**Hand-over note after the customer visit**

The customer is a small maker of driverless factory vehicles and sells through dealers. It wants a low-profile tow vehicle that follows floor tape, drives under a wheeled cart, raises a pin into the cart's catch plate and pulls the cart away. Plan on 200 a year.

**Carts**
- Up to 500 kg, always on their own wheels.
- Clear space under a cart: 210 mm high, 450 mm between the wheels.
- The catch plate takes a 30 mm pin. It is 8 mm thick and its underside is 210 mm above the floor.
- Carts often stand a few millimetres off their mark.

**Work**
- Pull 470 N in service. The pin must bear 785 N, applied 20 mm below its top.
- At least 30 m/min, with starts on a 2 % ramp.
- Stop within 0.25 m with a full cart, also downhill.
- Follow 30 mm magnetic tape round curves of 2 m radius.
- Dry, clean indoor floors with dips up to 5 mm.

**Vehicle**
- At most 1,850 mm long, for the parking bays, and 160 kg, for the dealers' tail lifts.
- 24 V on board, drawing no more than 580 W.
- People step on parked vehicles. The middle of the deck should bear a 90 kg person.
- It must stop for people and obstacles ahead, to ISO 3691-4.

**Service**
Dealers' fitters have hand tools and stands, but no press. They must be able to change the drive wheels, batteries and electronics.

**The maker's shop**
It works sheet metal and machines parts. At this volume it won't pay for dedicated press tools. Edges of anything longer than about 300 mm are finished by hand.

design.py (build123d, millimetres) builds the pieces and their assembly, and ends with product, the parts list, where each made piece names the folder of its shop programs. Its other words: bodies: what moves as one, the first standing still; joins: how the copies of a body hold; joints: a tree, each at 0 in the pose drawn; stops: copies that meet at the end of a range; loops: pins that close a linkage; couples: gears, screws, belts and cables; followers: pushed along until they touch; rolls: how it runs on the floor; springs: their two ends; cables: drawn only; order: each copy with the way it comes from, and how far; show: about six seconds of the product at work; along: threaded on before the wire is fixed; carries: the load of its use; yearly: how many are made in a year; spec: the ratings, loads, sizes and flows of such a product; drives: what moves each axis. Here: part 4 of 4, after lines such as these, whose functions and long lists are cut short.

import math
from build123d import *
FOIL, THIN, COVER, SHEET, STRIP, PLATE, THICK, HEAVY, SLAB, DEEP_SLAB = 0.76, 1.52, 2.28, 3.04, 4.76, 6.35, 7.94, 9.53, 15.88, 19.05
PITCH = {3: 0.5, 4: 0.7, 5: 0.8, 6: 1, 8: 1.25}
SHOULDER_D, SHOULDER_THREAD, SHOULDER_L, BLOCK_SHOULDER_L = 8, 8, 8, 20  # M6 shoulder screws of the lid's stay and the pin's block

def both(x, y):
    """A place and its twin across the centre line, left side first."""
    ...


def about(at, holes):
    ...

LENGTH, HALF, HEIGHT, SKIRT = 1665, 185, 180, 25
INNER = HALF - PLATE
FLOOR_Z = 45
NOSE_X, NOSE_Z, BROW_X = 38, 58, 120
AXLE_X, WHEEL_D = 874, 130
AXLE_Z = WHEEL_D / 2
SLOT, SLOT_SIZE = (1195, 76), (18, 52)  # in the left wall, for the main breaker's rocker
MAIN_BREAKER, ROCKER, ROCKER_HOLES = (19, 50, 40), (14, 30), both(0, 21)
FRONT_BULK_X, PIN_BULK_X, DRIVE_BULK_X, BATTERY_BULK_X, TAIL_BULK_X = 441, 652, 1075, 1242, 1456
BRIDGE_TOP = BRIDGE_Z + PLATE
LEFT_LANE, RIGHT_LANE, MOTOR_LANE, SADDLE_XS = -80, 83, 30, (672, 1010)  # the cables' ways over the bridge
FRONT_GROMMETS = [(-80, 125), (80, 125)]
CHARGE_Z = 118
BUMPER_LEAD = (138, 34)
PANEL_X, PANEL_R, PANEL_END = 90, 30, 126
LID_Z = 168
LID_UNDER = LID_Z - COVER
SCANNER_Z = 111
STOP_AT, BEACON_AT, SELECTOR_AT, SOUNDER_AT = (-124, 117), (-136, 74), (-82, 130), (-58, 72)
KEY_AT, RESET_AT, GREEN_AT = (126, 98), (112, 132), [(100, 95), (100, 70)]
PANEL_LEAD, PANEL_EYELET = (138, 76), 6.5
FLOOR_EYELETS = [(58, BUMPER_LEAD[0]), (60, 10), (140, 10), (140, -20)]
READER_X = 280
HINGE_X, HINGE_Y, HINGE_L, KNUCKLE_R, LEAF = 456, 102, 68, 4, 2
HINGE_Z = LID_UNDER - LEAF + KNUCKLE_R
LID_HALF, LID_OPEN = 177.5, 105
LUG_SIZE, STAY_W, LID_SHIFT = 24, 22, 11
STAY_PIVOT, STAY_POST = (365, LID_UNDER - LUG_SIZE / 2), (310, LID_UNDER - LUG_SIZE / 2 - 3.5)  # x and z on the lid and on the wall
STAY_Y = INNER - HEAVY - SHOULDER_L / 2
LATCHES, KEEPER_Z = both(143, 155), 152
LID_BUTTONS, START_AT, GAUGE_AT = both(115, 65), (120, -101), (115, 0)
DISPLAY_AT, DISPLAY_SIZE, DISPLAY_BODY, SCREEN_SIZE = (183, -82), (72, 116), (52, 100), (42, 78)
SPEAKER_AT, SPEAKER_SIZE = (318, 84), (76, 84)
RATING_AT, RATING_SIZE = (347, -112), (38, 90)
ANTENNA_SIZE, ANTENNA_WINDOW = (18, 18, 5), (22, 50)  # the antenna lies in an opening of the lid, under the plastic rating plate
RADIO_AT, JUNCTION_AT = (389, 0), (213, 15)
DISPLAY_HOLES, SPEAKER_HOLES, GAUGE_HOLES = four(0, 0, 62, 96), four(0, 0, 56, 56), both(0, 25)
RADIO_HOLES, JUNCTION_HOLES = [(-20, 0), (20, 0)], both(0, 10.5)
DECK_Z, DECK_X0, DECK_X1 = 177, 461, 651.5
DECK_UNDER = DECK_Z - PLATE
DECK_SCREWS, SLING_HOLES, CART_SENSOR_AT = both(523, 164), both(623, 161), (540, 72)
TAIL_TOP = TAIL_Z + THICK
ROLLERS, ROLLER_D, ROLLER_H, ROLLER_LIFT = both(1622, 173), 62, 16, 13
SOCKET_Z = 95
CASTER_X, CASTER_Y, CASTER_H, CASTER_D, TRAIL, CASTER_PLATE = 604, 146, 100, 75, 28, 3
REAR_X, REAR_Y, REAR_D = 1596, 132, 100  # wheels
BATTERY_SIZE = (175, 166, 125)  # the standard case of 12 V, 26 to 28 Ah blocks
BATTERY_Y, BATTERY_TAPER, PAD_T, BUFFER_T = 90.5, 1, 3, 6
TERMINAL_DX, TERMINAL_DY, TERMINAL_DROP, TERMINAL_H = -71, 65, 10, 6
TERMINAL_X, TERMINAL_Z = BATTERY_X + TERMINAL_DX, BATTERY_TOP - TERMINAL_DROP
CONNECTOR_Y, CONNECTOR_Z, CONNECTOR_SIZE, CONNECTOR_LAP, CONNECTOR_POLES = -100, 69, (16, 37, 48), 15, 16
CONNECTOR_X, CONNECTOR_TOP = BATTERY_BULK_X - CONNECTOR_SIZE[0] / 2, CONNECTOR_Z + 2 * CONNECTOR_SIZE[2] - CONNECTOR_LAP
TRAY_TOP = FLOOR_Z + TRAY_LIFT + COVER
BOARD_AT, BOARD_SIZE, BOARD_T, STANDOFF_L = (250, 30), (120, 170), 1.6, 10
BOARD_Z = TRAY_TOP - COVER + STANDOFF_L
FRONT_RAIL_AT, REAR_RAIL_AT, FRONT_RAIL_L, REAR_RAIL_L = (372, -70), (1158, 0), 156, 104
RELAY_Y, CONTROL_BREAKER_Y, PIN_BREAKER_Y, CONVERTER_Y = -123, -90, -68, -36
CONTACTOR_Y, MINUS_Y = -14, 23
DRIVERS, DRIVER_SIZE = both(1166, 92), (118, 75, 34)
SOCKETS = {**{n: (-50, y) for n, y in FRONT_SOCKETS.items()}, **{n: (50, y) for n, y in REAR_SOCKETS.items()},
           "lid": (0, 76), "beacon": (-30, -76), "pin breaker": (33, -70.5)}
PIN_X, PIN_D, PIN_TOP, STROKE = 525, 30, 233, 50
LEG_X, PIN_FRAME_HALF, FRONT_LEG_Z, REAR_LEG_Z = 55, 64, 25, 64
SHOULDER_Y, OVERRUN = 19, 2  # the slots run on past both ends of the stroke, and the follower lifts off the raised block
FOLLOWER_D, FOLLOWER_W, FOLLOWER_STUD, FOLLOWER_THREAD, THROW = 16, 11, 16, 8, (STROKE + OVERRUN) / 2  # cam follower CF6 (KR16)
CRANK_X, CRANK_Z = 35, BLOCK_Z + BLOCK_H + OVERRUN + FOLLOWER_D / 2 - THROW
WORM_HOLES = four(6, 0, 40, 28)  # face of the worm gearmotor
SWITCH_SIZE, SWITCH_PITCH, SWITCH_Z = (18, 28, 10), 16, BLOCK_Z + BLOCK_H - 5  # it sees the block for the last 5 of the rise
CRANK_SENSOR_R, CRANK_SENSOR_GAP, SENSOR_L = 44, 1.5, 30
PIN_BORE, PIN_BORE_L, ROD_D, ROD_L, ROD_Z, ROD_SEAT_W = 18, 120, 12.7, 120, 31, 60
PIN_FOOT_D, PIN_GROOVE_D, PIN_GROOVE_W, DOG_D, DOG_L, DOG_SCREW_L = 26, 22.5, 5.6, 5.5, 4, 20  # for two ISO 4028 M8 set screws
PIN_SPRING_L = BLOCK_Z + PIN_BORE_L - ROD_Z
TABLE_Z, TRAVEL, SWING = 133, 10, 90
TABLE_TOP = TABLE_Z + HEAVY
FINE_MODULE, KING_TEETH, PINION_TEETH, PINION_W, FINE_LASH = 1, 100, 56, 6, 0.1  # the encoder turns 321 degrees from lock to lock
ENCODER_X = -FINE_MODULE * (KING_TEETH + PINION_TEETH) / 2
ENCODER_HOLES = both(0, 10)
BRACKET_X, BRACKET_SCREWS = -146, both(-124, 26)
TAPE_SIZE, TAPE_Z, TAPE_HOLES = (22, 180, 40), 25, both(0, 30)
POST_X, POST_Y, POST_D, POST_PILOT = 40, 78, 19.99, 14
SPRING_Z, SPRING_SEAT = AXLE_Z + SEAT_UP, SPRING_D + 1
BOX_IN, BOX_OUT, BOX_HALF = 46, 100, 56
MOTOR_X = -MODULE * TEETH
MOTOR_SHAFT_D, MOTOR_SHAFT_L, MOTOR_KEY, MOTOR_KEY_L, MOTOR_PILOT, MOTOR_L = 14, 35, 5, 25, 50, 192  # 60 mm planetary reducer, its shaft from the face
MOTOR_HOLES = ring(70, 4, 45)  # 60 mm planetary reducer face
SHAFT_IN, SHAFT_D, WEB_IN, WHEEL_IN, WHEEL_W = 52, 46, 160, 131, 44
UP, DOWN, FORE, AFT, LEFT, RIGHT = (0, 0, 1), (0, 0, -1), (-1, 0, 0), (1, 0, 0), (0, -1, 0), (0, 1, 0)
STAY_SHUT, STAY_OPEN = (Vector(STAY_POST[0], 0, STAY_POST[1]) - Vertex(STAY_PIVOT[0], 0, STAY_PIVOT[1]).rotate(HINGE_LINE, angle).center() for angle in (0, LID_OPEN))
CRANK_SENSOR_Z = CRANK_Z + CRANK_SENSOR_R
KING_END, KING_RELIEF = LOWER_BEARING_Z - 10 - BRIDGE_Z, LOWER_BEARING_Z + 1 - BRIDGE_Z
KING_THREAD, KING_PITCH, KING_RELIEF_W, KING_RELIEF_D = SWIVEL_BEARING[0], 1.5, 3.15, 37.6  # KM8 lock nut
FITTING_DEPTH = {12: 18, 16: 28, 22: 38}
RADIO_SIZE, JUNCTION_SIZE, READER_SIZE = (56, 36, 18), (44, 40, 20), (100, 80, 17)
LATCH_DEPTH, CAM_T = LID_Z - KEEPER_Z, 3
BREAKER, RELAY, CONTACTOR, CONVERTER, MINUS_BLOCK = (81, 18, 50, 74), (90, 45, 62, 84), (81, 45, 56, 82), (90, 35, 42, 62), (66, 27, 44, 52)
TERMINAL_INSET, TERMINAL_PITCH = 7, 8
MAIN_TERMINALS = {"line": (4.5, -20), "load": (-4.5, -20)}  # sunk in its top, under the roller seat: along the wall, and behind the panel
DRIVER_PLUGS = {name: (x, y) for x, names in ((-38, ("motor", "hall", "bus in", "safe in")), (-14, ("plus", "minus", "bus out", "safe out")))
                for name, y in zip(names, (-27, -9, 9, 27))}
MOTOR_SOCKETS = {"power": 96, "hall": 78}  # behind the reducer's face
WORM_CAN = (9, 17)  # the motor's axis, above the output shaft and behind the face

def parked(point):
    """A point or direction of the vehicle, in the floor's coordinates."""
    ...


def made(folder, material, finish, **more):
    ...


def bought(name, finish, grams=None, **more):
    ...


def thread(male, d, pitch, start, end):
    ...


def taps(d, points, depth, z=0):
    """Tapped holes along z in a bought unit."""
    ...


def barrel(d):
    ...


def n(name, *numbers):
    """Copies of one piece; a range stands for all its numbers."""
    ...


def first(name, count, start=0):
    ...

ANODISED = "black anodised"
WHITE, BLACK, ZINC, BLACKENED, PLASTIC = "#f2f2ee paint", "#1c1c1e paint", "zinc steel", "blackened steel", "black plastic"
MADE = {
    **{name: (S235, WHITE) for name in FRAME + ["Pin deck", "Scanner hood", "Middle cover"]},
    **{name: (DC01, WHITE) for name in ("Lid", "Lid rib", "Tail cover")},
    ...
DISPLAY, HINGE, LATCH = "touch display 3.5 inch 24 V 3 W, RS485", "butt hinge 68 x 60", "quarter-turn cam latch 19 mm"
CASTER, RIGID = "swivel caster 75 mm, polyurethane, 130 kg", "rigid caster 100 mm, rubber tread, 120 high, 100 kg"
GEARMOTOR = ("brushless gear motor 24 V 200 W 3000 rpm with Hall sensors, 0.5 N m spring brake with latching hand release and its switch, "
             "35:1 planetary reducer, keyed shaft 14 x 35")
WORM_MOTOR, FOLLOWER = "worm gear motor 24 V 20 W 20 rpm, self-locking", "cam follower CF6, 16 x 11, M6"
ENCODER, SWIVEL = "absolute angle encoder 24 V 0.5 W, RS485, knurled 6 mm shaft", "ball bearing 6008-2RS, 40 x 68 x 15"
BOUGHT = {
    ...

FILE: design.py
    "Contactor": bought("DC contactor 80 A with mirror contact, coil 24 V 3 W, with DIN rail clip", "light grey plastic", 480),
    "Minus block": bought("distribution terminal block 80 A, with DIN rail clip", "#2458b0 plastic", 80),
    "Motor driver": bought("brushless motor driver 24 V 15 A, 30 A peak, CAN, two-channel safe torque off, inrush limiter, separately fed brake output", ANODISED, 320),
    "Display": bought(DISPLAY, "#3e4248 plastic", 190, threads=taps(3, DISPLAY_HOLES, 4.4)), "Display glass": bought(DISPLAY, "#84dcc8 plastic", 10),
    "Loudspeaker": bought("voice annunciator 24 V 3 W, RS485", "#1e1e20 plastic", 110, threads=taps(3, SPEAKER_HOLES, 5)),
    "Light bar": bought("bar-graph charge gauge 24 V 0.5 W, RS485", "#dfe2e6 plastic", 10, threads=taps(3, GAUGE_HOLES, 4.5)),
    "Radio": bought("radio modem 2.4 GHz 24 V 1 W, RS485", "aluminium", 60, threads=taps(3, RADIO_HOLES, -7)),
    "Lid junction": bought("plug-in junction terminal block, 7 ports", "green plastic", 40, threads=taps(3, JUNCTION_HOLES, -7)),
    "Latch housing": bought(LATCH, "#4a4a48 paint", 18, threads=barrel(19)),
    "Latch spindle": bought(LATCH, "#4a4a48 paint", 12, threads=taps(4, [(0, 0)], 9.7, -LATCH_DEPTH - CAM_T + 0.3)),
    "Latch cam": bought("latch cam 22 mm, square 7", ZINC, 8, material="steel"),
    "Fixed leaf": bought(HINGE, "stainless steel", 35), "Lid leaf": bought(HINGE, "stainless steel", 35),
    "Lid stud": bought("STUD M4x10", WHITE), "Hinge nut": bought("ISO10511 M4", ZINC),
    "Stop nut": bought("ISO7040 M8", ZINC), "Follower nut": bought("ISO4032 M6", ZINC),
    "Wiper": bought("metal-cased rod wiper seal 30 x 38 x 4, NBR", "black rubber", 3, material="rubber NBR"),
    "Pin bush": bought("PTFE-lined wrapped plain bush ISO 3547, 30 x 34 x 20", "steel", 30, material="steel"),
    "Pin buffer": bought("polyurethane buffer washer 30 x 42 x 5, 90 Shore A", "black rubber", 4, material="TPU"),
    "Guide bush": bought("sealed linear ball bush KH2030, 20 x 28 x 30", "steel", 33, material="steel"),
    **{name: bought(f"hexagon socket shoulder screw 8 x {length}, M6", BLACKENED, grams, material="steel", threads=[thread(True, 6, 1, (0, 0, 0), (0, 0, -SHOULDER_THREAD))])
       for name, length, grams in (("Shoulder screw", BLOCK_SHOULDER_L, 15), ("Stay screw", SHOULDER_L, 10))},
    "Pin set screw": bought(f"hexagon socket set screw with dog point ISO 4028, M8 x {DOG_SCREW_L}", BLACKENED, 6, material="steel",
                            threads=[thread(True, 8, PITCH[8], (0, 0, 0), (0, 0, DOG_L - DOG_SCREW_L))]),
    "Pin motor": bought(WORM_MOTOR, ZINC, 380, threads=taps(4, WORM_HOLES, -8)), "Pin motor shaft": bought(WORM_MOTOR, "steel", 15),
    "Follower stud": bought(FOLLOWER, "steel", 9, threads=[thread(True, 6, 1, (0, 0, FOLLOWER_THREAD - FOLLOWER_STUD), (0, 0, -FOLLOWER_STUD))]),
    "Follower roller": bought(FOLLOWER, "steel", 10),
    "Limit switch": bought("flat inductive proximity sensor 24 V, 5 mm, PNP", "#e08a20 plastic", 20),
    **{name: bought(kind, "nickel", 15, threads=[thread(True, 8, 1, (0, 0, 0), (0, 0, -SENSOR_L))])
       for name, kind in (("Cart sensor", "photoelectric reflex sensor M8, 24 V, PNP"), ("Crank sensor", "inductive proximity sensor M8, 24 V, 2 mm, PNP"))},
    "Caster plate": bought(CASTER, ZINC, 260), "Caster fork": bought(CASTER, ZINC, 260), "Caster wheel": bought(CASTER, "#50524a rubber", 230),
    "Rear bracket": bought(RIGID, ZINC, 390), "Rear wheel": bought(RIGID, "#50524a rubber", 460),
    "Swivel inner ring": bought(SWIVEL, "steel", 70), "Swivel outer ring": bought(SWIVEL, "steel", 125),
    "Wheel inner ring": bought("BEARING 6204", "steel"), "Wheel outer ring": bought("BEARING 6204", "steel"),
    "Roller inner ring": bought("BEARING 608", "steel"), "Roller outer ring": bought("BEARING 608", "steel"),
    "Roller circlip": bought("internal circlip DIN 472, 22 x 1", BLACKENED, 1, material="spring steel", flexible=True),
    "Lock nut": bought("self-locking bearing lock nut KM8, M40x1.5", "steel", 85, material="steel", threads=[thread(False, KING_THREAD, KING_PITCH, (0, 0, 0), (0, 0, 9))]),
    "Angle encoder": bought(ENCODER, ANODISED, 45, threads=taps(3, ENCODER_HOLES, -8)), "Encoder shaft": bought(ENCODER, "steel", 6),
    "Tape sensor": bought("magnetic tape sensor, 16 points, 24 V 2 W, RS485", ANODISED, 260,
                          threads=[thread(False, 4, 0.7, (0, y, TAPE_SIZE[2] / 2), (-9, y, TAPE_SIZE[2] / 2)) for _, y in TAPE_HOLES]),
    "Gear washer": bought("wide washer 5.3 x 20 x 1.5", ZINC, 3, material="steel"),
    "Support washer": bought("support washer DIN 988, 20 x 28 x 2", "steel", 5, material="steel"),
    "Drive motor": bought(GEARMOTOR, BLACK, 2900, threads=taps(5, MOTOR_HOLES, -12)), "Brake lever": bought(GEARMOTOR, BLACKENED, 30),
    "Motor shaft": bought(GEARMOTOR, "steel", 60, threads=taps(5, [(0, 0)], -12.5, MOTOR_SHAFT_L)),
    "Key": bought("parallel key DIN 6885 A, 6 x 6 x 16", "steel", 4, material="steel"),
    "Shaft seal": bought("V-ring shaft seal 45, NBR", "black rubber", 6, material="rubber NBR"),
    "Battery": bought("sealed lead-acid battery 12 V 28 Ah, 175 x 166 x 125, with folding handle", "#2a2a2e plastic", 9000,
                      threads=taps(6, both(TERMINAL_DX, TERMINAL_DY), -12, BATTERY_SIZE[2] - TERMINAL_DROP)),
    "Foam pad": bought("self-adhesive EPDM foam pad 25 x 40 x 5", "black rubber", 1, material="foam"),
    "Cable lug": bought("ring terminal lug M6, 6 mm2", "tin", 4, material="copper"),
    "Clamp knob": bought("knurled thumb screw M6 x 12", "stainless steel", 35, material="stainless steel", threads=[thread(True, 6, 1, (0, 0, 0), (0, 0, -12))]),
}
PIECES = {**{name: made(name.lower().replace(" ", "_"), *how) for name, how in MADE.items()}, **BOUGHT}
PIECES["Kingpin"]["threads"] = [thread(True, KING_THREAD, KING_PITCH, (0, 0, KING_END), (0, 0, KING_RELIEF - KING_RELIEF_W))]

SIDE_NAMES = ("left", "right")
LID_BODY = (["Lid-1", "Rating plate-1", "Display-1", "Display glass-1", "Loudspeaker-1", "Light bar-1", "Start button-1", "Panel nut-7", "Radio-1", "Antenna-1", "Lid junction-1"]
            + first("Lid button", 2) + first("Button nut", 2) + first("Lid screw", 14) + first("Latch housing", 2) + first("Latch nut", 2)
            + first("Lid leaf", 2) + first("Lid stud", 4) + first("Hinge nut", 4) + first("Lid rib", 2) + ["Stay lug-1", "Stay screw-1"])
BODIES = {
    "frame": ["Side wall-1"],
    "turntable": ["Turntable-1", "Swivel hub-1", "Swing screw-1", "Angle encoder-1", "Sensor bracket-1", "Tape sensor-1"] + first("Swivel outer ring", 2)
                 + first("Hub screw", 6) + first("Encoder screw", 2) + first("Bracket screw", 2) + first("Sensor screw", 2) + first("Guide post", 4)
                 + first("Post flange screw", 16) + ["Tie plate-1"] + first("Spring cap", 2) + first("Post screw", 8) + first("Suspension spring", 2),
    "encoder": ["Encoder shaft-1", "Encoder pinion-1"],
    "pin": ["Tow pin-1", "Pin block-1", "Pin buffer-1"] + first("Pin set screw", 2) + first("Shoulder screw", 2),
    "crank": ["Pin motor shaft-1", "Pin crank-1", "Crank set screw-1", "Follower stud-1", "Follower nut-1"],
    "follower": ["Follower roller-1"],
    "lid": LID_BODY,
    "stay": ["Lid stay-1"],
}
JOINTS = [
    {"name": "swivel", "type": "hinge", "on": "frame", "moves": "turntable", "at": [AXLE_X, 0, TABLE_Z], "axis": UP, "range": [-SWING, SWING]},
    {"name": "angle encoder", "type": "hinge", "on": "turntable", "moves": "encoder", "at": [AXLE_X + ENCODER_X, 0, TABLE_Z], "axis": UP},
    {"name": "pin crank", "type": "hinge", "on": "frame", "moves": "crank", "at": [PIN_X + CRANK_X, 0, CRANK_Z], "axis": AFT},
    {"name": "cam follower", "type": "hinge", "on": "crank", "moves": "follower", "at": [PIN_X + CRANK_X, 0, CRANK_Z + THROW], "axis": AFT},
    {"name": "tow pin", "type": "slide", "on": "frame", "moves": "pin", "at": [PIN_X, 0, DECK_UNDER], "axis": UP, "range": [-STROKE - OVERRUN, 0]},
    {"name": "lid", "type": "hinge", "on": "frame", "moves": "lid", "at": [HINGE_X, 0, HINGE_Z], "axis": RIGHT, "range": [0, LID_OPEN],
     "after": {"left latch": 90, "right latch": 90}, "holds_by": "hand"},
    {"name": "lid stay", "type": "hinge", "on": "lid", "moves": "stay", "at": [STAY_PIVOT[0], STAY_Y, STAY_PIVOT[1]], "axis": RIGHT},
]
STOPS = [
    {"joint": "swivel", "at": SWING, "between": ["Swing screw-1", "Stop screw-1"]}, {"joint": "swivel", "at": -SWING, "between": ["Swing screw-1", "Stop screw-2"]},
    {"joint": "tow pin", "at": 0, "between": ["Pin buffer-1", "Pin guide-1"]},
    {"joint": "tow pin", "at": -STROKE - OVERRUN, "between": ["Shoulder screw-1", "Pin frame-1"]},
    {"joint": "lid", "at": 0, "between": ["Lid-1", "Edge trim-1"]}, {"joint": "lid", "at": LID_OPEN, "between": ["Lid stay-1", "Stay screw-2"]},
]
COUPLES = [{"follows": "angle encoder", "drive": "swivel", "ratio": KING_TEETH / PINION_TEETH, "between": ["Encoder pinion-1", "Kingpin-1"]}]
DRIVES = [{"joint": "pin crank", "by": ["Pin motor-1", "Pin motor shaft-1"], "rated": 4, "peak": 8, "speed": 120}]
SPRINGS = [{"copy": "Pin spring-1", "from": ["frame", [PIN_X, 0, ROD_Z]], "to": ["pin", [PIN_X, 0, ROD_Z + PIN_SPRING_L]]}]
WALLS, WHEELS = ("Side wall-1", "Right wall-1"), []
# the frame is MIG welded, in stitches on the thin sheet
WALL_WELDS = ["Bumper carrier-1", "Nose floor-1", "Front panel-1", "Front bulkhead-1", "Pin bulkhead-1", "Drive bulkhead-1", "Battery bulkhead-1",
              "Tail bulkhead-1", "Bridge-1", "Wheel plate-1"]
JOINS = [[a, b, "weld"] for a, b in (
    ("Nose floor-1", "Bumper carrier-1"), ("Front panel-1", "Nose floor-1"), ("Front bulkhead-1", "Nose floor-1"), ("Bridge-1", "Pin bulkhead-1"),
    ("Bridge-1", "Drive bulkhead-1"), ("Driver floor-1", "Drive bulkhead-1"), ("Driver floor-1", "Battery bulkhead-1"),
    ("Tray ledge-1", "Tail bulkhead-1"), ("Stay lug-1", "Lid-1"), ("Stay lug-2", "Right wall-1"), ("Spring seat-1", "Pin frame-1"))]
JOINS += [["Edge trim-1", "Front panel-1", "clamp"], ["Wiper-1", "Pin flange-1", "press"],
          ["Encoder pinion-1", "Encoder shaft-1", "press"], ["Battery pad-1", "Battery tray-1", "glue"], ["Battery buffer-1", "Battery pad-1", "glue"]]
# elastic MS polymer adhesive, in a closed bead round the antenna's opening and in a film on the antenna's face
JOINS += [["Rating plate-1", "Lid-1", "glue"], ["Antenna-1", "Rating plate-1", "glue"]]
JOINS.append(["Terminal cover-1", "Battery clamp-1", "glue"])  # the same adhesive, beside the foam pads
# every screw of the drive unit, pin unit, casters and rollers that has no lock nut goes in with medium thread locker;
JOINS += [["Follower nut-1", "Follower stud-1", "glue"], ["Crank set screw-1", "Pin crank-1", "glue"]]
JOINS += [[unit, "DIN rail-1", "clamp"] for unit in ("Safety relay-1", "Breaker-1", "Pin breaker-1", "Converter-1")]
JOINS += [[unit, "Short rail-1", "clamp"] for unit in ("Contactor-1", "Minus block-1")]
# the frame's clinch nuts, with the face that they go in from; they are pressed before it is welded
CLINCHED = {
    "Nose floor-1": [(first("Floor nut", 4), DOWN)], "Driver floor-1": [(first("Floor nut", 10, 4), DOWN)],
    "Front bulkhead-1": [(first("Tab nut", 4), DOWN)], "Pin bulkhead-1": [(first("Cover nut", 2), DOWN)], "Drive bulkhead-1": [(first("Cover nut", 6, 2), DOWN)],
    "Tail bulkhead-1": [(first("Knob nut", 2), DOWN)],
    "Window blank-1": [(first("Blank nut", 2), RIGHT)], "Window blank-2": [(first("Blank nut", 2, 2), LEFT)],
}
JOINS += [[nut, host, "press"] for host, faces in CLINCHED.items() for nuts, _ in faces for nut in nuts]
JOINS += [[copy, host, "press"] for host, copies in (
    ("Electrical tray-1", first("Standoff", 6) + first("Rail nut", 2)), ("Lid-1", first("Lid stud", 4)), ("Pin frame-1", first("Frame nut", 4)),
    ("Pin guide-1", first("Pin bush", 2)), ("Kingpin-1", first("Swivel inner ring", 2)), ("Swivel hub-1", first("Swivel outer ring", 2))) for copy in copies]

for k, (side, way) in enumerate(zip(SIDE_NAMES, (LEFT, RIGHT)), 1):
    sign, pair = way[1], (2 * k - 1, 2 * k)
    bushes = n("Guide bush", *pair, *(i + 4 for i in pair))
    BODIES.update({
        f"{side} carrier": [f"{name}-{k}" for name in ("Bearing box", "Gear case", "Gear case lid", "Shaft cap", "Drive motor")] + bushes
                           + n("Wheel outer ring", *pair) + first("Case screw", 8, 8 * k - 8) + first("Case lid screw", 6, 6 * k - 6),
        f"{side} wheel": [f"{name}-{k}" for name in ("Wheel shaft", "Wheel hub", "Tyre", "Wheel gear", "Key", "Bearing spacer", "Support washer", "Shaft seal",
                                                     "End washer", "Shaft screw")] + n("Wheel inner ring", *pair) + first("Wheel screw", 6, 6 * k - 6),
        f"{side} motor": [f"{name}-{k}" for name in ("Motor shaft", "Motor gear", "Gear washer", "Gear screw")], f"{side} brake lever": [f"Brake lever-{k}"],
        f"{side} caster": [f"Caster fork-{k}"], f"{side} caster wheel": [f"Caster wheel-{k}"], f"{side} rear wheel": [f"Rear wheel-{k}"],
        f"{side} roller": [f"Guide roller-{k}", f"Roller outer ring-{k}", f"Roller circlip-{k}"],
        f"{side} latch": [f"{name}-{k}" for name in ("Latch spindle", "Latch cam", "Latch screw")],
    })
    JOINTS += [
        {"name": f"{side} suspension", "type": "slide", "on": "turntable", "moves": f"{side} carrier", "at": [AXLE_X, sign * POST_Y, AXLE_Z], "axis": UP,
         "range": [-TRAVEL, TRAVEL], "holds_by": "load"},
        {"name": f"{side} wheel", "type": "hinge", "on": f"{side} carrier", "moves": f"{side} wheel", "at": [AXLE_X, sign * WEB_IN, AXLE_Z], "axis": LEFT},
        {"name": f"{side} motor", "type": "hinge", "on": f"{side} carrier", "moves": f"{side} motor", "at": [AXLE_X - sign * MOTOR_X, sign * BOX_OUT, AXLE_Z], "axis": LEFT},
        {"name": f"{side} brake release", "type": "hinge", "on": f"{side} carrier", "moves": f"{side} brake lever",
         "at": [AXLE_X - sign * MOTOR_X, sign * (BOX_OUT - MOTOR_L), AXLE_Z], "axis": way, "range": [0, 90], "holds_by": [f"Brake lever-{k}", f"Drive motor-{k}"]},
        {"name": f"{side} caster swivel", "type": "hinge", "on": "frame", "moves": f"{side} caster", "at": [CASTER_X, sign * CASTER_Y, CASTER_H - 12], "axis": UP},
        {"name": f"{side} caster wheel", "type": "hinge", "on": f"{side} caster", "moves": f"{side} caster wheel", "at": [CASTER_X + TRAIL, sign * CASTER_Y, CASTER_D / 2], "axis": LEFT},
        {"name": f"{side} rear wheel", "type": "hinge", "on": "frame", "moves": f"{side} rear wheel", "at": [REAR_X, sign * REAR_Y, REAR_D / 2], "axis": LEFT},
        {"name": f"{side} roller", "type": "hinge", "on": "frame", "moves": f"{side} roller", "at": [*ROLLERS[k - 1], TAIL_TOP + COVER + ROLLER_LIFT], "axis": UP},
        {"name": f"{side} latch", "type": "hinge", "on": "lid", "moves": f"{side} latch", "at": [*LATCHES[k - 1], LID_Z], "axis": [0, 0, -sign], "range": [0, 90],
         "holds_by": [f"Latch spindle-{k}", f"Latch housing-{k}"]},
    ]
    STOPS += [{"joint": f"{side} suspension", "at": -TRAVEL, "between": [f"Bearing box-{k}", "Tie plate-1"]},
              {"joint": f"{side} suspension", "at": TRAVEL, "between": [f"Bearing box-{k}", f"Guide post-{2 * k}"]}]
    COUPLES.append({"follows": f"{side} motor", "drive": f"{side} wheel", "ratio": -1, "between": [f"Motor gear-{k}", f"Wheel gear-{k}"]})
    # 0.64 N m x 35 x 0.9 gives 20 N m, and the two wheels 615 N for the 605 that vehicle and cart ask; 86 rpm gives 35 m/min
    DRIVES.append({"joint": f"{side} wheel", "by": [f"Drive motor-{k}", f"Motor shaft-{k}"], "rated": 20, "peak": 40, "speed": 514, "brake": True})
    WHEELS += [[f"{side} wheel", f"Tyre-{k}"], [f"{side} caster wheel", f"Caster wheel-{k}"], [f"{side} rear wheel", f"Rear wheel-{k}"]]
    SPRINGS.append({"copy": f"Suspension spring-{k}", "from": [f"{side} carrier", [AXLE_X, sign * POST_Y, SPRING_Z]],
                    "to": ["turntable", [AXLE_X, sign * POST_Y, TABLE_TOP]]})
    JOINS += [[copy, WALLS[k - 1], "weld"] for copy in WALL_WELDS + n("Gusset", k, k + 2)
              + [f"{name}-{k}" for name in ("Window blank", "Latch keeper", "Deck ledge", "Caster shelf", "Roller seat")]]
    JOINS += [[copy, "Bridge-1", "weld"] for copy in n("Gusset", k, k + 2)] + [[f"Caster shelf-{k}", "Pin bulkhead-1", "weld"]]
    JOINS += [[f"Cover bearer-{k}", "Bridge-1", "weld"], [f"Front bearer-{k}", "Bridge-1", "weld"], [f"Lid rib-{k}", "Lid-1", "weld"], [f"Foam pad-{k}", "Battery clamp-1", "glue"]]
    JOINS += [[copy, f"Bearing box-{k}", "press"] for copy in bushes]
    JOINS += [[f"Cover post-{k}", "Driver floor-1", "weld"], [f"Shaft cap-{k}", f"Gear case lid-{k}", "glue"]]
    JOINS += [[f"Tyre-{k}", f"Wheel hub-{k}", "overmould"], [f"Roller outer ring-{k}", f"Guide roller-{k}", "press"]]
    JOINS.append([f"Shaft seal-{k}", f"Wheel shaft-{k}", "press"])  # the V-ring is stretched over the shaft by hand
    JOINS += [[f"Shaft screw-{k}", f"Wheel shaft-{k}", "glue"], [f"Gear screw-{k}", f"Motor shaft-{k}", "glue"]]  # thread locker


# ---------------------------------------------------------------- order of assembly
def put(copies, way=None, travel=40, **more):
    return {"put": [copies] if isinstance(copies, str) else copies, **({"from": parked(way), "travel": travel} if way else {}), **more}


def put_along(copies, *moves):
    return put(copies, path=[parked(move) for move in moves])


def group(name, steps, way, travel):
    return [{"group": name, "steps": steps}, put("@" + name, way, travel)]


def with_nuts(plate, way, travel=40):
    return group(plate.lower().replace("-", " "), [put(plate)] + [put(nuts, face, 15) for nuts, face in CLINCHED[plate]], way, travel)


def carrier_steps(k, out):
    inward, pair = tuple(-v for v in out), (2 * k - 1, 2 * k)
    return [
        put(f"Bearing box-{k}"), put(n("Guide bush", *pair), DOWN), put(n("Guide bush", *(i + 4 for i in pair)), UP),
        put(n("Wheel inner ring", pair[0]) + n("Wheel outer ring", pair[0]), out, 60), put(f"Bearing spacer-{k}", out, 50),
        put(n("Wheel inner ring", pair[1]) + n("Wheel outer ring", pair[1]), out, 25),
        put(f"Gear case-{k}", out), put(first("Case screw", 4, 8 * k - 8), out),
        # the wheel's shaft is built up in sight, and goes into its bearings before the case is shut
        *group(f"shaft {k}", [put(f"Wheel shaft-{k}"), put(f"Key-{k}", (-out[1], 0, 0), 20), put(f"Wheel gear-{k}", inward, 80),
                              put(f"Support washer-{k}", inward, 60)], out, 85),
        put(f"End washer-{k}", inward), put(f"Shaft screw-{k}", inward),
        put([f"Drive motor-{k}", f"Motor shaft-{k}", f"Brake lever-{k}"], inward), put(first("Case screw", 4, 8 * k - 4), out),
        put(f"Motor gear-{k}", out), put(f"Gear washer-{k}", out), put(f"Gear screw-{k}", out),
        *group(f"case lid {k}", [put(f"Gear case lid-{k}"), put(f"Shaft cap-{k}", out, 20)], out, 55), put(first("Case lid screw", 6, 6 * k - 6), out),
        put(f"Shaft seal-{k}", out, 55),
        *group(f"wheel {k}", [put(f"Wheel hub-{k}"), put(f"Tyre-{k}", in_place="poured")], out, 55), put(first("Wheel screw", 6, 6 * k - 6), out),
    ]


def wall_steps(k, inward):
    return [put(WALLS[k - 1]), *with_nuts(f"Window blank-{k}", inward), put(n("Blank screw", 2 * k - 1, 2 * k), (0, -inward[1], 0)),
            put([f"{name}-{k}" for name in ("Caster shelf", "Deck ledge", "Roller seat", "Latch keeper")], inward)]


# the cross plates are stood in the left wall by their tabs, and the right wall goes on over their other ends
FRAME_STEPS = [
    *wall_steps(1, RIGHT), *group("bridge", [put("Bridge-1"), put(first("Gusset", 4), DOWN), put(first("Cover bearer", 2) + first("Front bearer", 2), UP)], RIGHT, 40),
    *[step for plate in ("Pin bulkhead-1", "Drive bulkhead-1", "Tail bulkhead-1", "Nose floor-1", "Front bulkhead-1") for step in with_nuts(plate, RIGHT)],
    put("Battery bulkhead-1", RIGHT), *group("right wall", wall_steps(2, LEFT) + [put("Stay lug-2", LEFT)], RIGHT, 75),
    *with_nuts("Driver floor-1", DOWN), put(first("Cover post", 2), UP, 145), put("Tray ledge-1", FORE), put("Wheel plate-1", UP),
    put("Bumper carrier-1", FORE), put("Front panel-1", UP, 145),
]
DRIVE_STEPS = [
    put("Swivel hub-1"), put(["Swivel inner ring-1", "Swivel outer ring-1"], UP), put("Swivel spacer-1", DOWN),
    put(["Swivel inner ring-2", "Swivel outer ring-2"], DOWN), put("Turntable-1", UP), put(first("Hub screw", 6), DOWN),
    # the kingpin is pressed in with the lower inner ring standing on the anvil
    put("Kingpin-1", UP, 70), put("Lock nut-1", DOWN), put("Swing screw-1", UP), put(first("Guide post", 4), DOWN), put(first("Post flange screw", 16), UP),
    put(["Angle encoder-1", "Encoder shaft-1"], DOWN), put(first("Encoder screw", 2), UP), put("Encoder pinion-1", UP),
    put("Sensor bracket-1", DOWN), put(first("Bracket screw", 2), DOWN), put("Tape sensor-1", FORE), put(first("Sensor screw", 2), AFT, 20),
    *group("carrier 1", carrier_steps(1, LEFT), DOWN, 135), *group("carrier 2", carrier_steps(2, RIGHT), DOWN, 135),
    put("Tie plate-1", DOWN), put(first("Post screw", 4, 4), DOWN, 55),
    put(first("Suspension spring", 2), UP, 70), put(first("Spring cap", 2), UP), put(first("Post screw", 4), UP, 55),
]
PIN_STEPS = [
    put("Pin frame-1"), put(first("Frame nut", 4), DOWN, 15), put("Spring seat-1", DOWN), put(["Pin motor-1", "Pin motor shaft-1"], AFT),
    put(first("Pin motor screw", 4), FORE, 20), put("Limit switch-1", AFT, 20), put(first("Switch screw", 2), AFT, 20),
    *group("crank", [put("Pin crank-1"), put(["Follower stud-1", "Follower roller-1"], FORE), put("Follower nut-1", AFT)], FORE, 25), put("Crank set screw-1", RIGHT),
    put("Crank sensor-1", AFT), put("Sensor nut-2", AFT),
    *group("deck", [put("Pin deck-1"), *group("guide", [put("Pin guide-1"), put("Pin bush-1", UP), put("Pin bush-2", DOWN)], DOWN, 40),
                    put(first("Guide screw", 4), DOWN), put("Cart sensor-1", DOWN), put("Sensor nut-1", DOWN)], UP, 80),
    put(first("Deck screw", 4, 2), UP), put("Pin block-1", LEFT, 110), put(first("Shoulder screw", 2), FORE), put("Pin buffer-1", LEFT, 110),
    put("Spring rod-1", UP, 160), put("Rod screw-1", DOWN), put("Pin spring-1", UP, 160), put("Tow pin-1", UP, 135),
    put("Pin set screw-1", LEFT), put("Pin set screw-2", RIGHT),
    *group("flange", [put("Pin flange-1"), put("Wiper-1", UP)], UP, 70), put(first("Flange screw", 4), UP),
]
TRAY_STEPS = [
    put("Electrical tray-1"), put(first("Standoff", 6) + first("Rail nut", 2), DOWN), put("Control board-1", UP), put(first("Board screw", 6), UP),
    put("DIN rail-1", UP), put(n("Rail screw", 1, 2), UP), put(["Safety relay-1", "Breaker-1", "Pin breaker-1", "Converter-1"], RIGHT, 150),
]
LID_STEPS = [
    put("Lid-1"), put(first("Lid stud", 4), UP), put(["Stay lug-1"] + first("Lid rib", 2), DOWN),
    put(["Rating plate-1", "Loudspeaker-1", "Light bar-1", "Start button-1"] + first("Lid button", 2), UP), put("Antenna-1", DOWN),
    put(["Display-1", "Display glass-1"], UP), put(first("Lid screw", 10) + ["Panel nut-7", "Radio-1", "Lid junction-1"] + first("Button nut", 2), DOWN),
    put(first("Lid screw", 4, 10), UP), *[put([f"Latch housing-{k}", f"Latch spindle-{k}"], UP) for k in (1, 2)], put(first("Latch nut", 2), DOWN),
    *[put([f"Lid leaf-{k}", f"Fixed leaf-{k}"], DOWN) for k in (1, 2)], put(first("Hinge nut", 4), DOWN),
    put(first("Latch cam", 2), DOWN), put(first("Latch screw", 2), DOWN), put("Lid stay-1", DOWN), put("Stay screw-1", RIGHT),
]
ORDER = FRAME_STEPS + [
    put(first("Grommet", 4), AFT, 15), put(first("Floor grommet", 4), UP, 15), put("Panel grommet-1", AFT, 15),
    put(first("Stop screw", 2), DOWN), put(first("Stop nut", 2), UP), *group("drive unit", DRIVE_STEPS, DOWN, 170), put(first("Kingpin screw", 6), UP),
    *[put([f"Caster plate-{k}", f"Caster fork-{k}", f"Caster wheel-{k}"], DOWN, 105) for k in (1, 2)],
    put(n("Caster screw", 1, 2, 5, 6), DOWN, 105), put_along(n("Caster screw", 3, 4, 7, 8), (0, 0, -18), (35, 0, 0), (0, 0, -90)),
    put("Wheel beam-1", DOWN, 135), put(first("Rear bolt", 8), UP),
    *[put([f"Rear bracket-{k}", f"Rear wheel-{k}"], DOWN, 125) for k in (1, 2)], put(first("Rear wheel screw", 8), DOWN, 135),
    put(["Bumper strip-1", "Bumper rail-1"], FORE), put(first("Bumper screw", 4), AFT, 15),
    put("Tag reader-1", DOWN), put(first("Reader screw", 4), UP), put("Belly plate-1", DOWN), put(first("Belly screw", 4), UP),
    put("Scanner hood-1", FORE), put(["Scanner-1", "Scanner window-1"], FORE, 80), put(first("Scanner screw", 4), AFT), put(first("Hood screw", 2), UP),
    put(["Stop switch-1", "Stop mushroom-1"], FORE, 50),
    put(["Beacon-1", "Beacon lens-1"], FORE, 50), put(["Reset button-1", "Reset lens-1"], FORE, 32),
    put(["Mode selector-1", "Power switch-1", "Sounder-1"] + first("Green button", 2), FORE, 32),
    put(n("Large panel nut", 1, 2) + first("Panel nut", 6), AFT), put("Edge trim-1", UP),
    put(first("Tray spacer", 4), UP), *group("electrical tray", TRAY_STEPS, UP, 140), put(first("Tray screw", 4), UP),
    put_along("Main breaker-1", (0, 45, 0), (0, 0, 140)), put(first("Breaker screw", 2), LEFT),
    *group("power rail", [put("Short rail-1"), put(["Contactor-1", "Minus block-1"], RIGHT, 110)], UP, 140), put(n("Rail screw", 3, 4), UP, 140),
    put(first("Motor driver", 2), UP, 140), put(first("Driver screw", 8), UP, 140),
    put(["Battery socket-1", "Battery plug-1"], UP, 120), put(first("Connector screw", 2), FORE, 25),
    put("Stay screw-2", LEFT, 20), {"group": "lid", "steps": LID_STEPS}, put_along("@lid", (-LID_SHIFT, 0, 0), (0, 0, 60)), put(first("Hinge screw", 4), UP),
    *group("pin unit", PIN_STEPS, UP, 160), put(n("Deck screw", 1, 2), UP),

    put("Battery tray-1", UP, 170), put("Rear belly plate-1", DOWN), put(first("Battery tray screw", 4), UP, 140),
    put("Battery pad-1", UP, 160), put("Battery buffer-1", UP, 160), put(first("Battery", 2), UP, 165),
    put(first("Cable lug", 2) + ["Battery fuse-1"], UP), put(first("Terminal screw", 4), UP),
    *group("battery clamp", [put("Battery clamp-1"), put("Terminal cover-1", DOWN), put(first("Foam pad", 2), DOWN)], UP, 40), put(first("Clamp knob", 2), UP),
    put(first("Cable saddle", 4), UP), put(first("Saddle screw", 8), UP),
    put("Middle cover-1", UP), put(first("Cover screw", 2) + first("Rear cover screw", 6), UP),
    put("Tail cover-1", UP, 125), put(first("Tail screw", 5), UP), put("Charging socket-1", AFT, 50), put_along("Large panel nut-3", (-45, 0, 0), (0, 0, -115)),
    put(first("Roller spacer", 2), UP),
    *[step for k in (1, 2) for step in group(f"roller {k}", [put(f"Guide roller-{k}"), put([f"Roller inner ring-{k}", f"Roller outer ring-{k}"], DOWN),
                                                             put(f"Roller circlip-{k}", DOWN)], UP, 30)],
    put(first("Roller screw", 2), UP),
]

# Rails:
#   24 V main: two 12 V 28 Ah batteries, joined in series by the 60 A fuse; 6 mm2 through their keyed 50 A connector to the 40 A main breaker,
#     which is switched from outside the left wall; neither pole is tied to the frame, and the plug is pulled before a key touches a terminal
#   24 V charge: tail socket with its 15 A fuse, 4 mm2, to the contactor's inlet, so that the main breaker lies between it and the batteries
#   24 V drive: main breaker, 80 A contactor, 6 mm2 to each driver (11 A rated; the controller caps the two at about 22 A together), which limits its own inrush
#   24 V control: contactor's inlet, 4 mm2, 4 A breaker, key switch, 100 W converter (limited to 4.2 A; 1.9 A drawn), and from it two 0.75 mm2 leads:
#     one to the control board (1.05 A through its 2 A fuse; 5 V and 3.3 V are made there), the other straight to the safety relay (0.85 A)
#   24 V pin: from the same 4 mm2 lead through the 1.5 A breaker and the board's relay to the worm motor (1 A rated, 3 A stalled)
#   24 V safe: the safety relay's outputs, for the contactor's coil, both torque-off channels of each driver, both brakes (0.3 A each) and the pin relay's coil
# Each wheel motor and its brake: one 7 mm cable (3 x 1.5 + 2 x 0.25 mm2) from its driver; its Hall sensors and the brake lever's switch: one 5 mm cable.
# The six cables through the kingpin bear 360 degrees of twist a metre, and are free for 260 or more between their plugs and the saddles on the bridge.
# Drivers: CAN from the board, right then left; torque off and brake supply from the safety relay, left then right.
# Tape sensor, angle encoder, tag reader, display, gauge, loudspeaker, radio: 24 V and RS485 from the board, which biases the idle bus.
# Scanner, cart sensor, pin and crank sensors, buttons, selector: board inputs. Lamps, beacon, sounder: board outputs. The lid's devices meet in its junction.
# Stop button, bumper strip, the scanner's stop output (through the board's copper alone) and the loss of the controller's 24 V pulse each drop the safety relay:
# it takes the torque off, lets the spring brakes close and opens the contactor, and resets only if the contactor's mirror contact has closed.
# The charging socket's break contact lies in the coil's lead, so nothing drives while the plug is in.
def lead(d, finish, *route):
    """A cable round the corners of route, in bends of 3.3 d; a body's name holds for the points after it."""
    corners, body = [], "frame"
    for item in route:
        if isinstance(item, str):
            body = item
        else:
            corners.append((body, Vector(*item)))
    legs = [b[1] - a[1] for a, b in zip(corners, corners[1:])]
    through = [(*corners[0], legs[0])]
    for k, (body, corner) in enumerate(corners[1:-1]):
        setback = 3.3 * d * math.tan(math.radians(legs[k].get_angle(legs[k + 1])) / 2)
        through += [(corners[k][0], corner - legs[k].normalized() * setback, legs[k]), (body, corner + legs[k + 1].normalized() * setback, legs[k + 1])]
    through.append((*corners[-1], legs[-1]))
    return {"d": d, "finish": finish, "through": [[body, parked([round(v, 2) for v in p]), parked([round(v, 4) for v in way.normalized()])] for body, p, way in through]}


def down_to(point, height):
    """The last two corners of a cable that comes down onto point from that height."""
    return (*point[:2], height), point


def up_from(point, height):
    return down_to(point, height)[::-1]


def socket(name, dy=0):
    return (*about((BOARD_AT[0], BOARD_AT[1] + dy), [SOCKETS[name]])[0], BOARD_Z + BOARD_T)


def terminal(unit, y, end, pole, rear_bay=False):
    """end: -1 toward the nose, 1 toward the tail; pole: pitches from the unit's middle."""
    x, z = (REAR_RAIL_AT[0], FLOOR_Z) if rear_bay else (FRONT_RAIL_AT[0], TRAY_TOP)
    return x + end * (unit[0] / 2 - TERMINAL_INSET), y + pole * TERMINAL_PITCH, z + unit[2] - 3


def plug(k, name):
    return (*about(DRIVERS[k], [DRIVER_PLUGS[name]])[0], FLOOR_Z + DRIVER_SIZE[2] + 8)


def main_terminal(name):
    along, behind = MAIN_TERMINALS[name]
    return SLOT[0] + along, COVER - INNER - behind, SLOT[1] + MAIN_BREAKER[1] / 2 - 3


def loop(d, finish, start, end, height):
    return lead(d, finish, *up_from(start, height), *down_to(end, height))


def through_grommet(k, dy, dz):
    """Corners from the pin bay forward through a grommet of the front bulkhead."""
    y, z = FRONT_GROMMETS[k][0] + dy, FRONT_GROMMETS[k][1] + dz
    return (FRONT_BULK_X + 24, y, z), (FRONT_BULK_X - 14, y, z)


def over_bridge(y):
    return (DRIVE_BULK_X + 15, y, BRIDGE_TOP + 3), (PIN_BULK_X - 25, y, BRIDGE_TOP + 3)


def onto_bridge(y):
    """Corners from the kingpin's mouth down into a lane."""
    return (760, y, 169), (710, y, BRIDGE_TOP + 3), over_bridge(y)[1]


def from_panel(at, name, height):
    x = PANEL_X + FITTING_DEPTH[22 if at == BEACON_AT else 16]
    return lead(3, GREY, (x, *at), (x + 18, *at), (178, socket(name)[1], height), *down_to(socket(name), height))


def to_junction(start, port, height):
    return lead(3, GREY, "lid", *up_from(start, height), *down_to((*about(JUNCTION_AT, [port])[0], LID_UNDER - JUNCTION_SIZE[2]), height))


RED, BLUE, GREY, RUBBER = "#b02018 plastic", "#2040a0 plastic", "grey plastic", "black rubber"
LUG_END, LUG_Y, LUG_Z = TERMINAL_X - 23, BATTERY_Y + TERMINAL_DY, TERMINAL_Z + 3.5
SOCKET_END = LENGTH - FITTING_DEPTH[22]
KEY_END = PANEL_X + FITTING_DEPTH[16]
PLUS_POLE, MINUS_POLE = about((CONNECTOR_X, CONNECTOR_Y), both(0, CONNECTOR_POLES / 2))
FLOOR_RUN, LINE_RISER, MINUS_RISER = FLOOR_Z + 5.5, (CONNECTOR_X + 3, main_terminal("line")[1]), (CONNECTOR_X, MINUS_Y - 1)
CABLES = [
    # from the batteries to their plug, and on from its socket
    lead(5.5, RUBBER, (LUG_END, -LUG_Y, LUG_Z), (LUG_END - 30, -LUG_Y, LUG_Z), *down_to((*PLUS_POLE, CONNECTOR_TOP), LUG_Z)),
    lead(5.5, RUBBER, (LUG_END, LUG_Y, LUG_Z), (LUG_END - 45, LUG_Y, LUG_Z), *down_to((*MINUS_POLE, CONNECTOR_TOP), LUG_Z)),
    lead(5.5, RED, *up_from((*PLUS_POLE, CONNECTOR_Z), FLOOR_RUN), (*LINE_RISER, FLOOR_RUN), (*LINE_RISER, 124), *down_to(main_terminal("line"), 124)),
    lead(5.5, RUBBER, *up_from((*MINUS_POLE, CONNECTOR_Z), FLOOR_RUN), (*MINUS_RISER, FLOOR_RUN), (*MINUS_RISER, 128),
         *down_to(terminal(MINUS_BLOCK, MINUS_Y, 1, 1, True), 128)),
    loop(5.5, RED, main_terminal("load"), terminal(CONTACTOR, CONTACTOR_Y, -1, -2, True), 130),
    loop(5.5, RED, terminal(CONTACTOR, CONTACTOR_Y, 1, -2, True), plug(0, "plus"), 148),
    loop(5.5, RED, terminal(CONTACTOR, CONTACTOR_Y, 1, 2, True), plug(1, "plus"), 120),
    loop(5.5, RUBBER, terminal(MINUS_BLOCK, MINUS_Y, -1, -1, True), plug(0, "minus"), 140),
    loop(5.5, RUBBER, terminal(MINUS_BLOCK, MINUS_Y, -1, 1, True), plug(1, "minus"), 112),
    lead(4, RED, (SOCKET_END, 0, SOCKET_Z + 5), (1540, 0, SOCKET_Z + 5), (1480, 0, CHARGE_Z + 5), (1232, 0, CHARGE_Z + 5),
         (1215, -6, 152), *down_to(terminal(CONTACTOR, CONTACTOR_Y, -1, 0, True), 152)),
    lead(3, GREY, (SOCKET_END, 0, SOCKET_Z), (1540, 0, SOCKET_Z), (1480, 0, CHARGE_Z), (1215, 0, CHARGE_Z), *down_to(terminal(CONTACTOR, CONTACTOR_Y, 1, 0, True), CHARGE_Z)),
    lead(4, RUBBER, (SOCKET_END, 0, SOCKET_Z - 5), (1540, 0, SOCKET_Z - 5), (1480, 0, CHARGE_Z - 5), (1226, 0, CHARGE_Z - 5), (1204, 23, 104),
         *down_to(terminal(MINUS_BLOCK, MINUS_Y, 1, 0, True), 104)),
    # control and pin supply, key switch, contactor's coil and mirror contact, torque off and brakes, bus
    *[lead(4, finish, *up_from(start, height), *corners, (x, LEFT_LANE + dy, BRIDGE_TOP + 3), over_bridge(LEFT_LANE + dy)[1], *through_grommet(0, *way), *down_to(end, over))
      for finish, start, height, corners, x, dy, way, end, over in (
        (RED, terminal(CONTACTOR, CONTACTOR_Y, -1, -1, True), BRIDGE_TOP + 3, [], 1110, -2.3, (-2, -5), terminal(BREAKER, CONTROL_BREAKER_Y, 1, -0.5), 120),
        (BLUE, terminal(MINUS_BLOCK, MINUS_Y, -1, 0, True), 150, [(1098, -20, BRIDGE_TOP + 3)], 1094, 7, (3, 4), terminal(CONVERTER, CONVERTER_Y, 1, -0.5), 129),
        (GREY, terminal(CONTACTOR, CONTACTOR_Y, -1, 1, True), 145, [(1106, -30, BRIDGE_TOP + 3)], 1102, 2.3, (-2, 5), terminal(RELAY, RELAY_Y, 1, 1), 134),
        (GREY, plug(0, "safe in"), 150, [], 1114, -7, (-5, 0), terminal(RELAY, RELAY_Y, 1, -1), 130))],
    loop(4, GREY, plug(0, "safe out"), plug(1, "safe in"), 165),
    loop(3, RED, terminal(BREAKER, CONTROL_BREAKER_Y, 1, 0.5), terminal(BREAKER, PIN_BREAKER_Y, 1, 0.5), 114),
    loop(4, GREY, terminal(BREAKER, PIN_BREAKER_Y, -1, 0.5), socket("pin breaker"), 118),
    *[lead(3, RED, (KEY_END, KEY_AT[0] + dy, KEY_AT[1]), (150, KEY_AT[0] + dy, KEY_AT[1]), (190, KEY_AT[0] + dy, 76), (x, KEY_AT[0] + dy, 76), (x, end[1] + 40, 76),
           (x, end[1] + 14, height), *down_to(end, height))
      for dy, x, end, height in ((-2, 315, terminal(BREAKER, CONTROL_BREAKER_Y, -1, 0.5), 126), (2, 319, terminal(CONVERTER, CONVERTER_Y, -1, 1.5), 108))],
    loop(5, GREY, terminal(CONVERTER, CONVERTER_Y, -1, -0.5), socket("supply"), 112),
    loop(4, GREY, terminal(CONVERTER, CONVERTER_Y, -1, -1.5), terminal(RELAY, RELAY_Y, -1, 1), 146),
    loop(5, GREY, terminal(RELAY, RELAY_Y, -1, 2), socket("safety"), 136),
    lead(4, GREY, *up_from(plug(1, "bus in"), 160), (1108, RIGHT_LANE - 7, BRIDGE_TOP + 3), *over_bridge(RIGHT_LANE - 7)[1:], *through_grommet(1, -5, 2),
         *down_to(socket("drivers"), 127)),
    loop(4, GREY, plug(1, "bus out"), plug(0, "bus in"), 159),
    # through the kingpin
    lead(5, RUBBER, "turntable", *up_from((AXLE_X + BRACKET_X - 11, 52, TAPE_Z + TAPE_SIZE[2]), 116), (AXLE_X - 45, 25, 116), (AXLE_X - 45, 25, 78),
         (AXLE_X - 8, 3, 78), "frame", (AXLE_X - 8, 3, 169), *onto_bridge(RIGHT_LANE + 7), *through_grommet(1, 5, 2), *down_to(socket("tape"), 130)),
    lead(4, RUBBER, "turntable", (AXLE_X + ENCODER_X, -14, 119), (AXLE_X + ENCODER_X, -32, 119), (AXLE_X - 45, -32, 119), (AXLE_X - 45, -32, 80),
         (AXLE_X - 8, -3, 80), "frame", (AXLE_X - 8, -3, 169), *onto_bridge(RIGHT_LANE), *through_grommet(1, 0, 5), *down_to(socket("encoder"), 130)),
    # tow pin
    lead(4, RUBBER, *up_from((PIN_X + LEG_X + SHEET + WORM_CAN[1], -77, CRANK_Z + WORM_CAN[0] + 15.5), 128), *through_grommet(0, 4, -3), (420, -8, 122),
         *down_to(socket("pin motor"), 122)),
    lead(3, RUBBER, *[(PIN_X - LEG_X + 5, y, z) for y, z in ((SWITCH_SIZE[0] / 2, SWITCH_Z + 9), (50, SWITCH_Z + 9), (76, 121))], through_grommet(1, -4, -4)[1],
         *down_to(socket("pin up"), 121)),
    lead(3, RUBBER, (PIN_X + CRANK_X + HEAVY + CRANK_SENSOR_GAP + SENSOR_L, 0, CRANK_SENSOR_Z), (615, 0, CRANK_SENSOR_Z), (615, 84, 121), through_grommet(1, 4, -4)[1],
         *down_to(socket("crank"), 110)),
    lead(3, RUBBER, *up_from((*CART_SENSOR_AT, DECK_Z - 30), 124), *through_grommet(1, 0, -1), *down_to(socket("cart"), 124)),
    # nose
    lead(4, GREY, (PANEL_X + FITTING_DEPTH[22], *STOP_AT), (150, *STOP_AT), (220, STOP_AT[0], 132), *down_to(terminal(RELAY, RELAY_Y, -1, -1), 132)),
    lead(3, GREY, (NOSE_X, *BUMPER_LEAD), (*FLOOR_EYELETS[0], BUMPER_LEAD[1]), (*FLOOR_EYELETS[0], PANEL_LEAD[1]), (130, *PANEL_LEAD), (190, PANEL_LEAD[0], 100),
         (312, PANEL_LEAD[0], 100), (312, 40, 141), (312, RELAY_Y, 141), *down_to(terminal(RELAY, RELAY_Y, -1, 0), 141)),
    *[lead(3, RUBBER, (70, 4 * d - 8, SCANNER_Z - 31), (70, 4 * d - 8, 72), *[(x, y + 1.6 * d, z) for (x, y), z in zip(FLOOR_EYELETS[1:2] * 2 + FLOOR_EYELETS[2:3] * 2, (53, 29, 29, 98))],
           *down_to(socket("scanner", 3 * d), 98)) for d in (-1, 1)],
    lead(4, RUBBER, (READER_X - READER_SIZE[0] / 2, FLOOR_EYELETS[3][1], 29), (*FLOOR_EYELETS[3], 29), (*FLOOR_EYELETS[3], 92), *down_to(socket("reader"), 92)),
    from_panel(RESET_AT, "reset", 112), from_panel(GREEN_AT[0], "run", 97), from_panel(GREEN_AT[1], "pin button", 90),
    from_panel(SOUNDER_AT, "sounder", 90), from_panel(SELECTOR_AT, "selector", 104), from_panel(BEACON_AT, "beacon", 92),
    # lid; its trunk runs along the hinges, untied, and is longer than the open lid asks
    to_junction((*GAUGE_AT, LID_Z - 8), (-15, -8), 130), to_junction((*LID_BUTTONS[0], LID_Z - FITTING_DEPTH[12]), (-5, -14), 126),
    to_junction((*LID_BUTTONS[1], LID_Z - FITTING_DEPTH[12]), (-15, 10), 130), to_junction((*START_AT, LID_Z - FITTING_DEPTH[16]), (5, -14), 121),
    to_junction((*SPEAKER_AT, LID_Z - 8), (14, 12), 134),
    lead(4, GREY, "lid", (200, DISPLAY_AT[1] + DISPLAY_BODY[1] / 2, 154), (200, JUNCTION_AT[1] - JUNCTION_SIZE[1] / 2, 154)),
    lead(3, GREY, "lid", (RADIO_AT[0] - RADIO_SIZE[0] / 2, 6, 156), (JUNCTION_AT[0] + JUNCTION_SIZE[0] / 2, 6, 156)),
    lead(6, GREY, "lid", (JUNCTION_AT[0] + JUNCTION_SIZE[0] / 2, 24, 156), (300, 24, 156), (340, 36, 156), (424, 36, 156), "frame", (424, 132, 146),
         *down_to(socket("lid"), 140)),
    lead(2, RUBBER, "lid", *up_from((*RATING_AT, LID_Z - ANTENNA_SIZE[2]), 155), (RADIO_AT[0], -45, 155), (RADIO_AT[0], -RADIO_SIZE[1] / 2, 155)),
]
for k, sign in enumerate((-1, 1)):
    for d, name, y, lane, beside, out, height in ((7, "motor", BOX_OUT - MOTOR_SOCKETS["power"], 4, -3, 68, 171), (5, "hall", BOX_OUT - MOTOR_SOCKETS["hall"], 10.3, 4, 96, 146)):
        CABLES.append(lead(d, RUBBER, f"{SIDE_NAMES[k]} carrier", (AXLE_X - sign * (MOTOR_X + 42), sign * y, AXLE_Z), "frame", (AXLE_X + 2, sign * lane, AXLE_Z),
                           (AXLE_X + 2, sign * lane, 172), *[(SADDLE_XS[1] + dx, sign * (MOTOR_LANE + beside), BRIDGE_TOP + 3.6) for dx in (-30, 20)],
                           (DRIVE_BULK_X + 5, sign * out, 172), *down_to(plug(k, name), height)))
SWIVEL_ROLL = round(50 * (WHEEL_IN + WHEEL_W / 2) / AXLE_Z)

product = {
    "name": "Low-profile tunnel tow AGV",
    "yearly": 200,
    "pieces": PIECES,
    "bodies": BODIES,
    "joins": JOINS,
    "joints": [{**joint, "at": parked(joint["at"]), "axis": parked(joint["axis"])} for joint in JOINTS],
    "stops": STOPS,
    "loops": [{"between": ["stay", "frame"], "type": "slot", "at": parked((STAY_POST[0], STAY_Y, STAY_POST[1])), "axis": parked(RIGHT), "along": parked(STAY_SHUT.normalized())}],
    "couples": COUPLES,
    "followers": [{"joint": "tow pin", "between": ["Pin block-1", "Follower roller-1"], "toward": 1}],
    "springs": [{**coil, **{end: [coil[end][0], parked(coil[end][1])] for end in ("from", "to")}} for coil in SPRINGS],
    "drives": DRIVES,
    "rolls": {"along": parked(FORE), "wheels": WHEELS},
    "cables": CABLES,
    "order": ORDER,
    "show": [
        {"move": {"pin crank": 180}, "seconds": 1},
        {"move": {"roll": 450}, "seconds": 1.2},
        {"move": {"pin crank": 360}, "seconds": 1},
        {"move": {"roll": 900}, "seconds": 1.2},
        *[{"move": {"swivel": 50 * way, "left wheel": -SWIVEL_ROLL * way, "right wheel": SWIVEL_ROLL * way}, "seconds": seconds}
          for way, seconds in ((1, 0.8), (-1, 1), (0, 0.6))],
    ],
    "carries": [{"on": ["Tow pin-1"], "newtons": 470, "way": parked(AFT)}],
    "spec": {"size": [None, LENGTH + 9, PIN_TOP], "grams": 143000, "volts": 24, "watts": 580,
             "loads": [{"on": "Tow pin-1", "newtons": 785, "way": parked(AFT), "at": parked((PIN_X, 0, PIN_TOP - 20))}]},
}
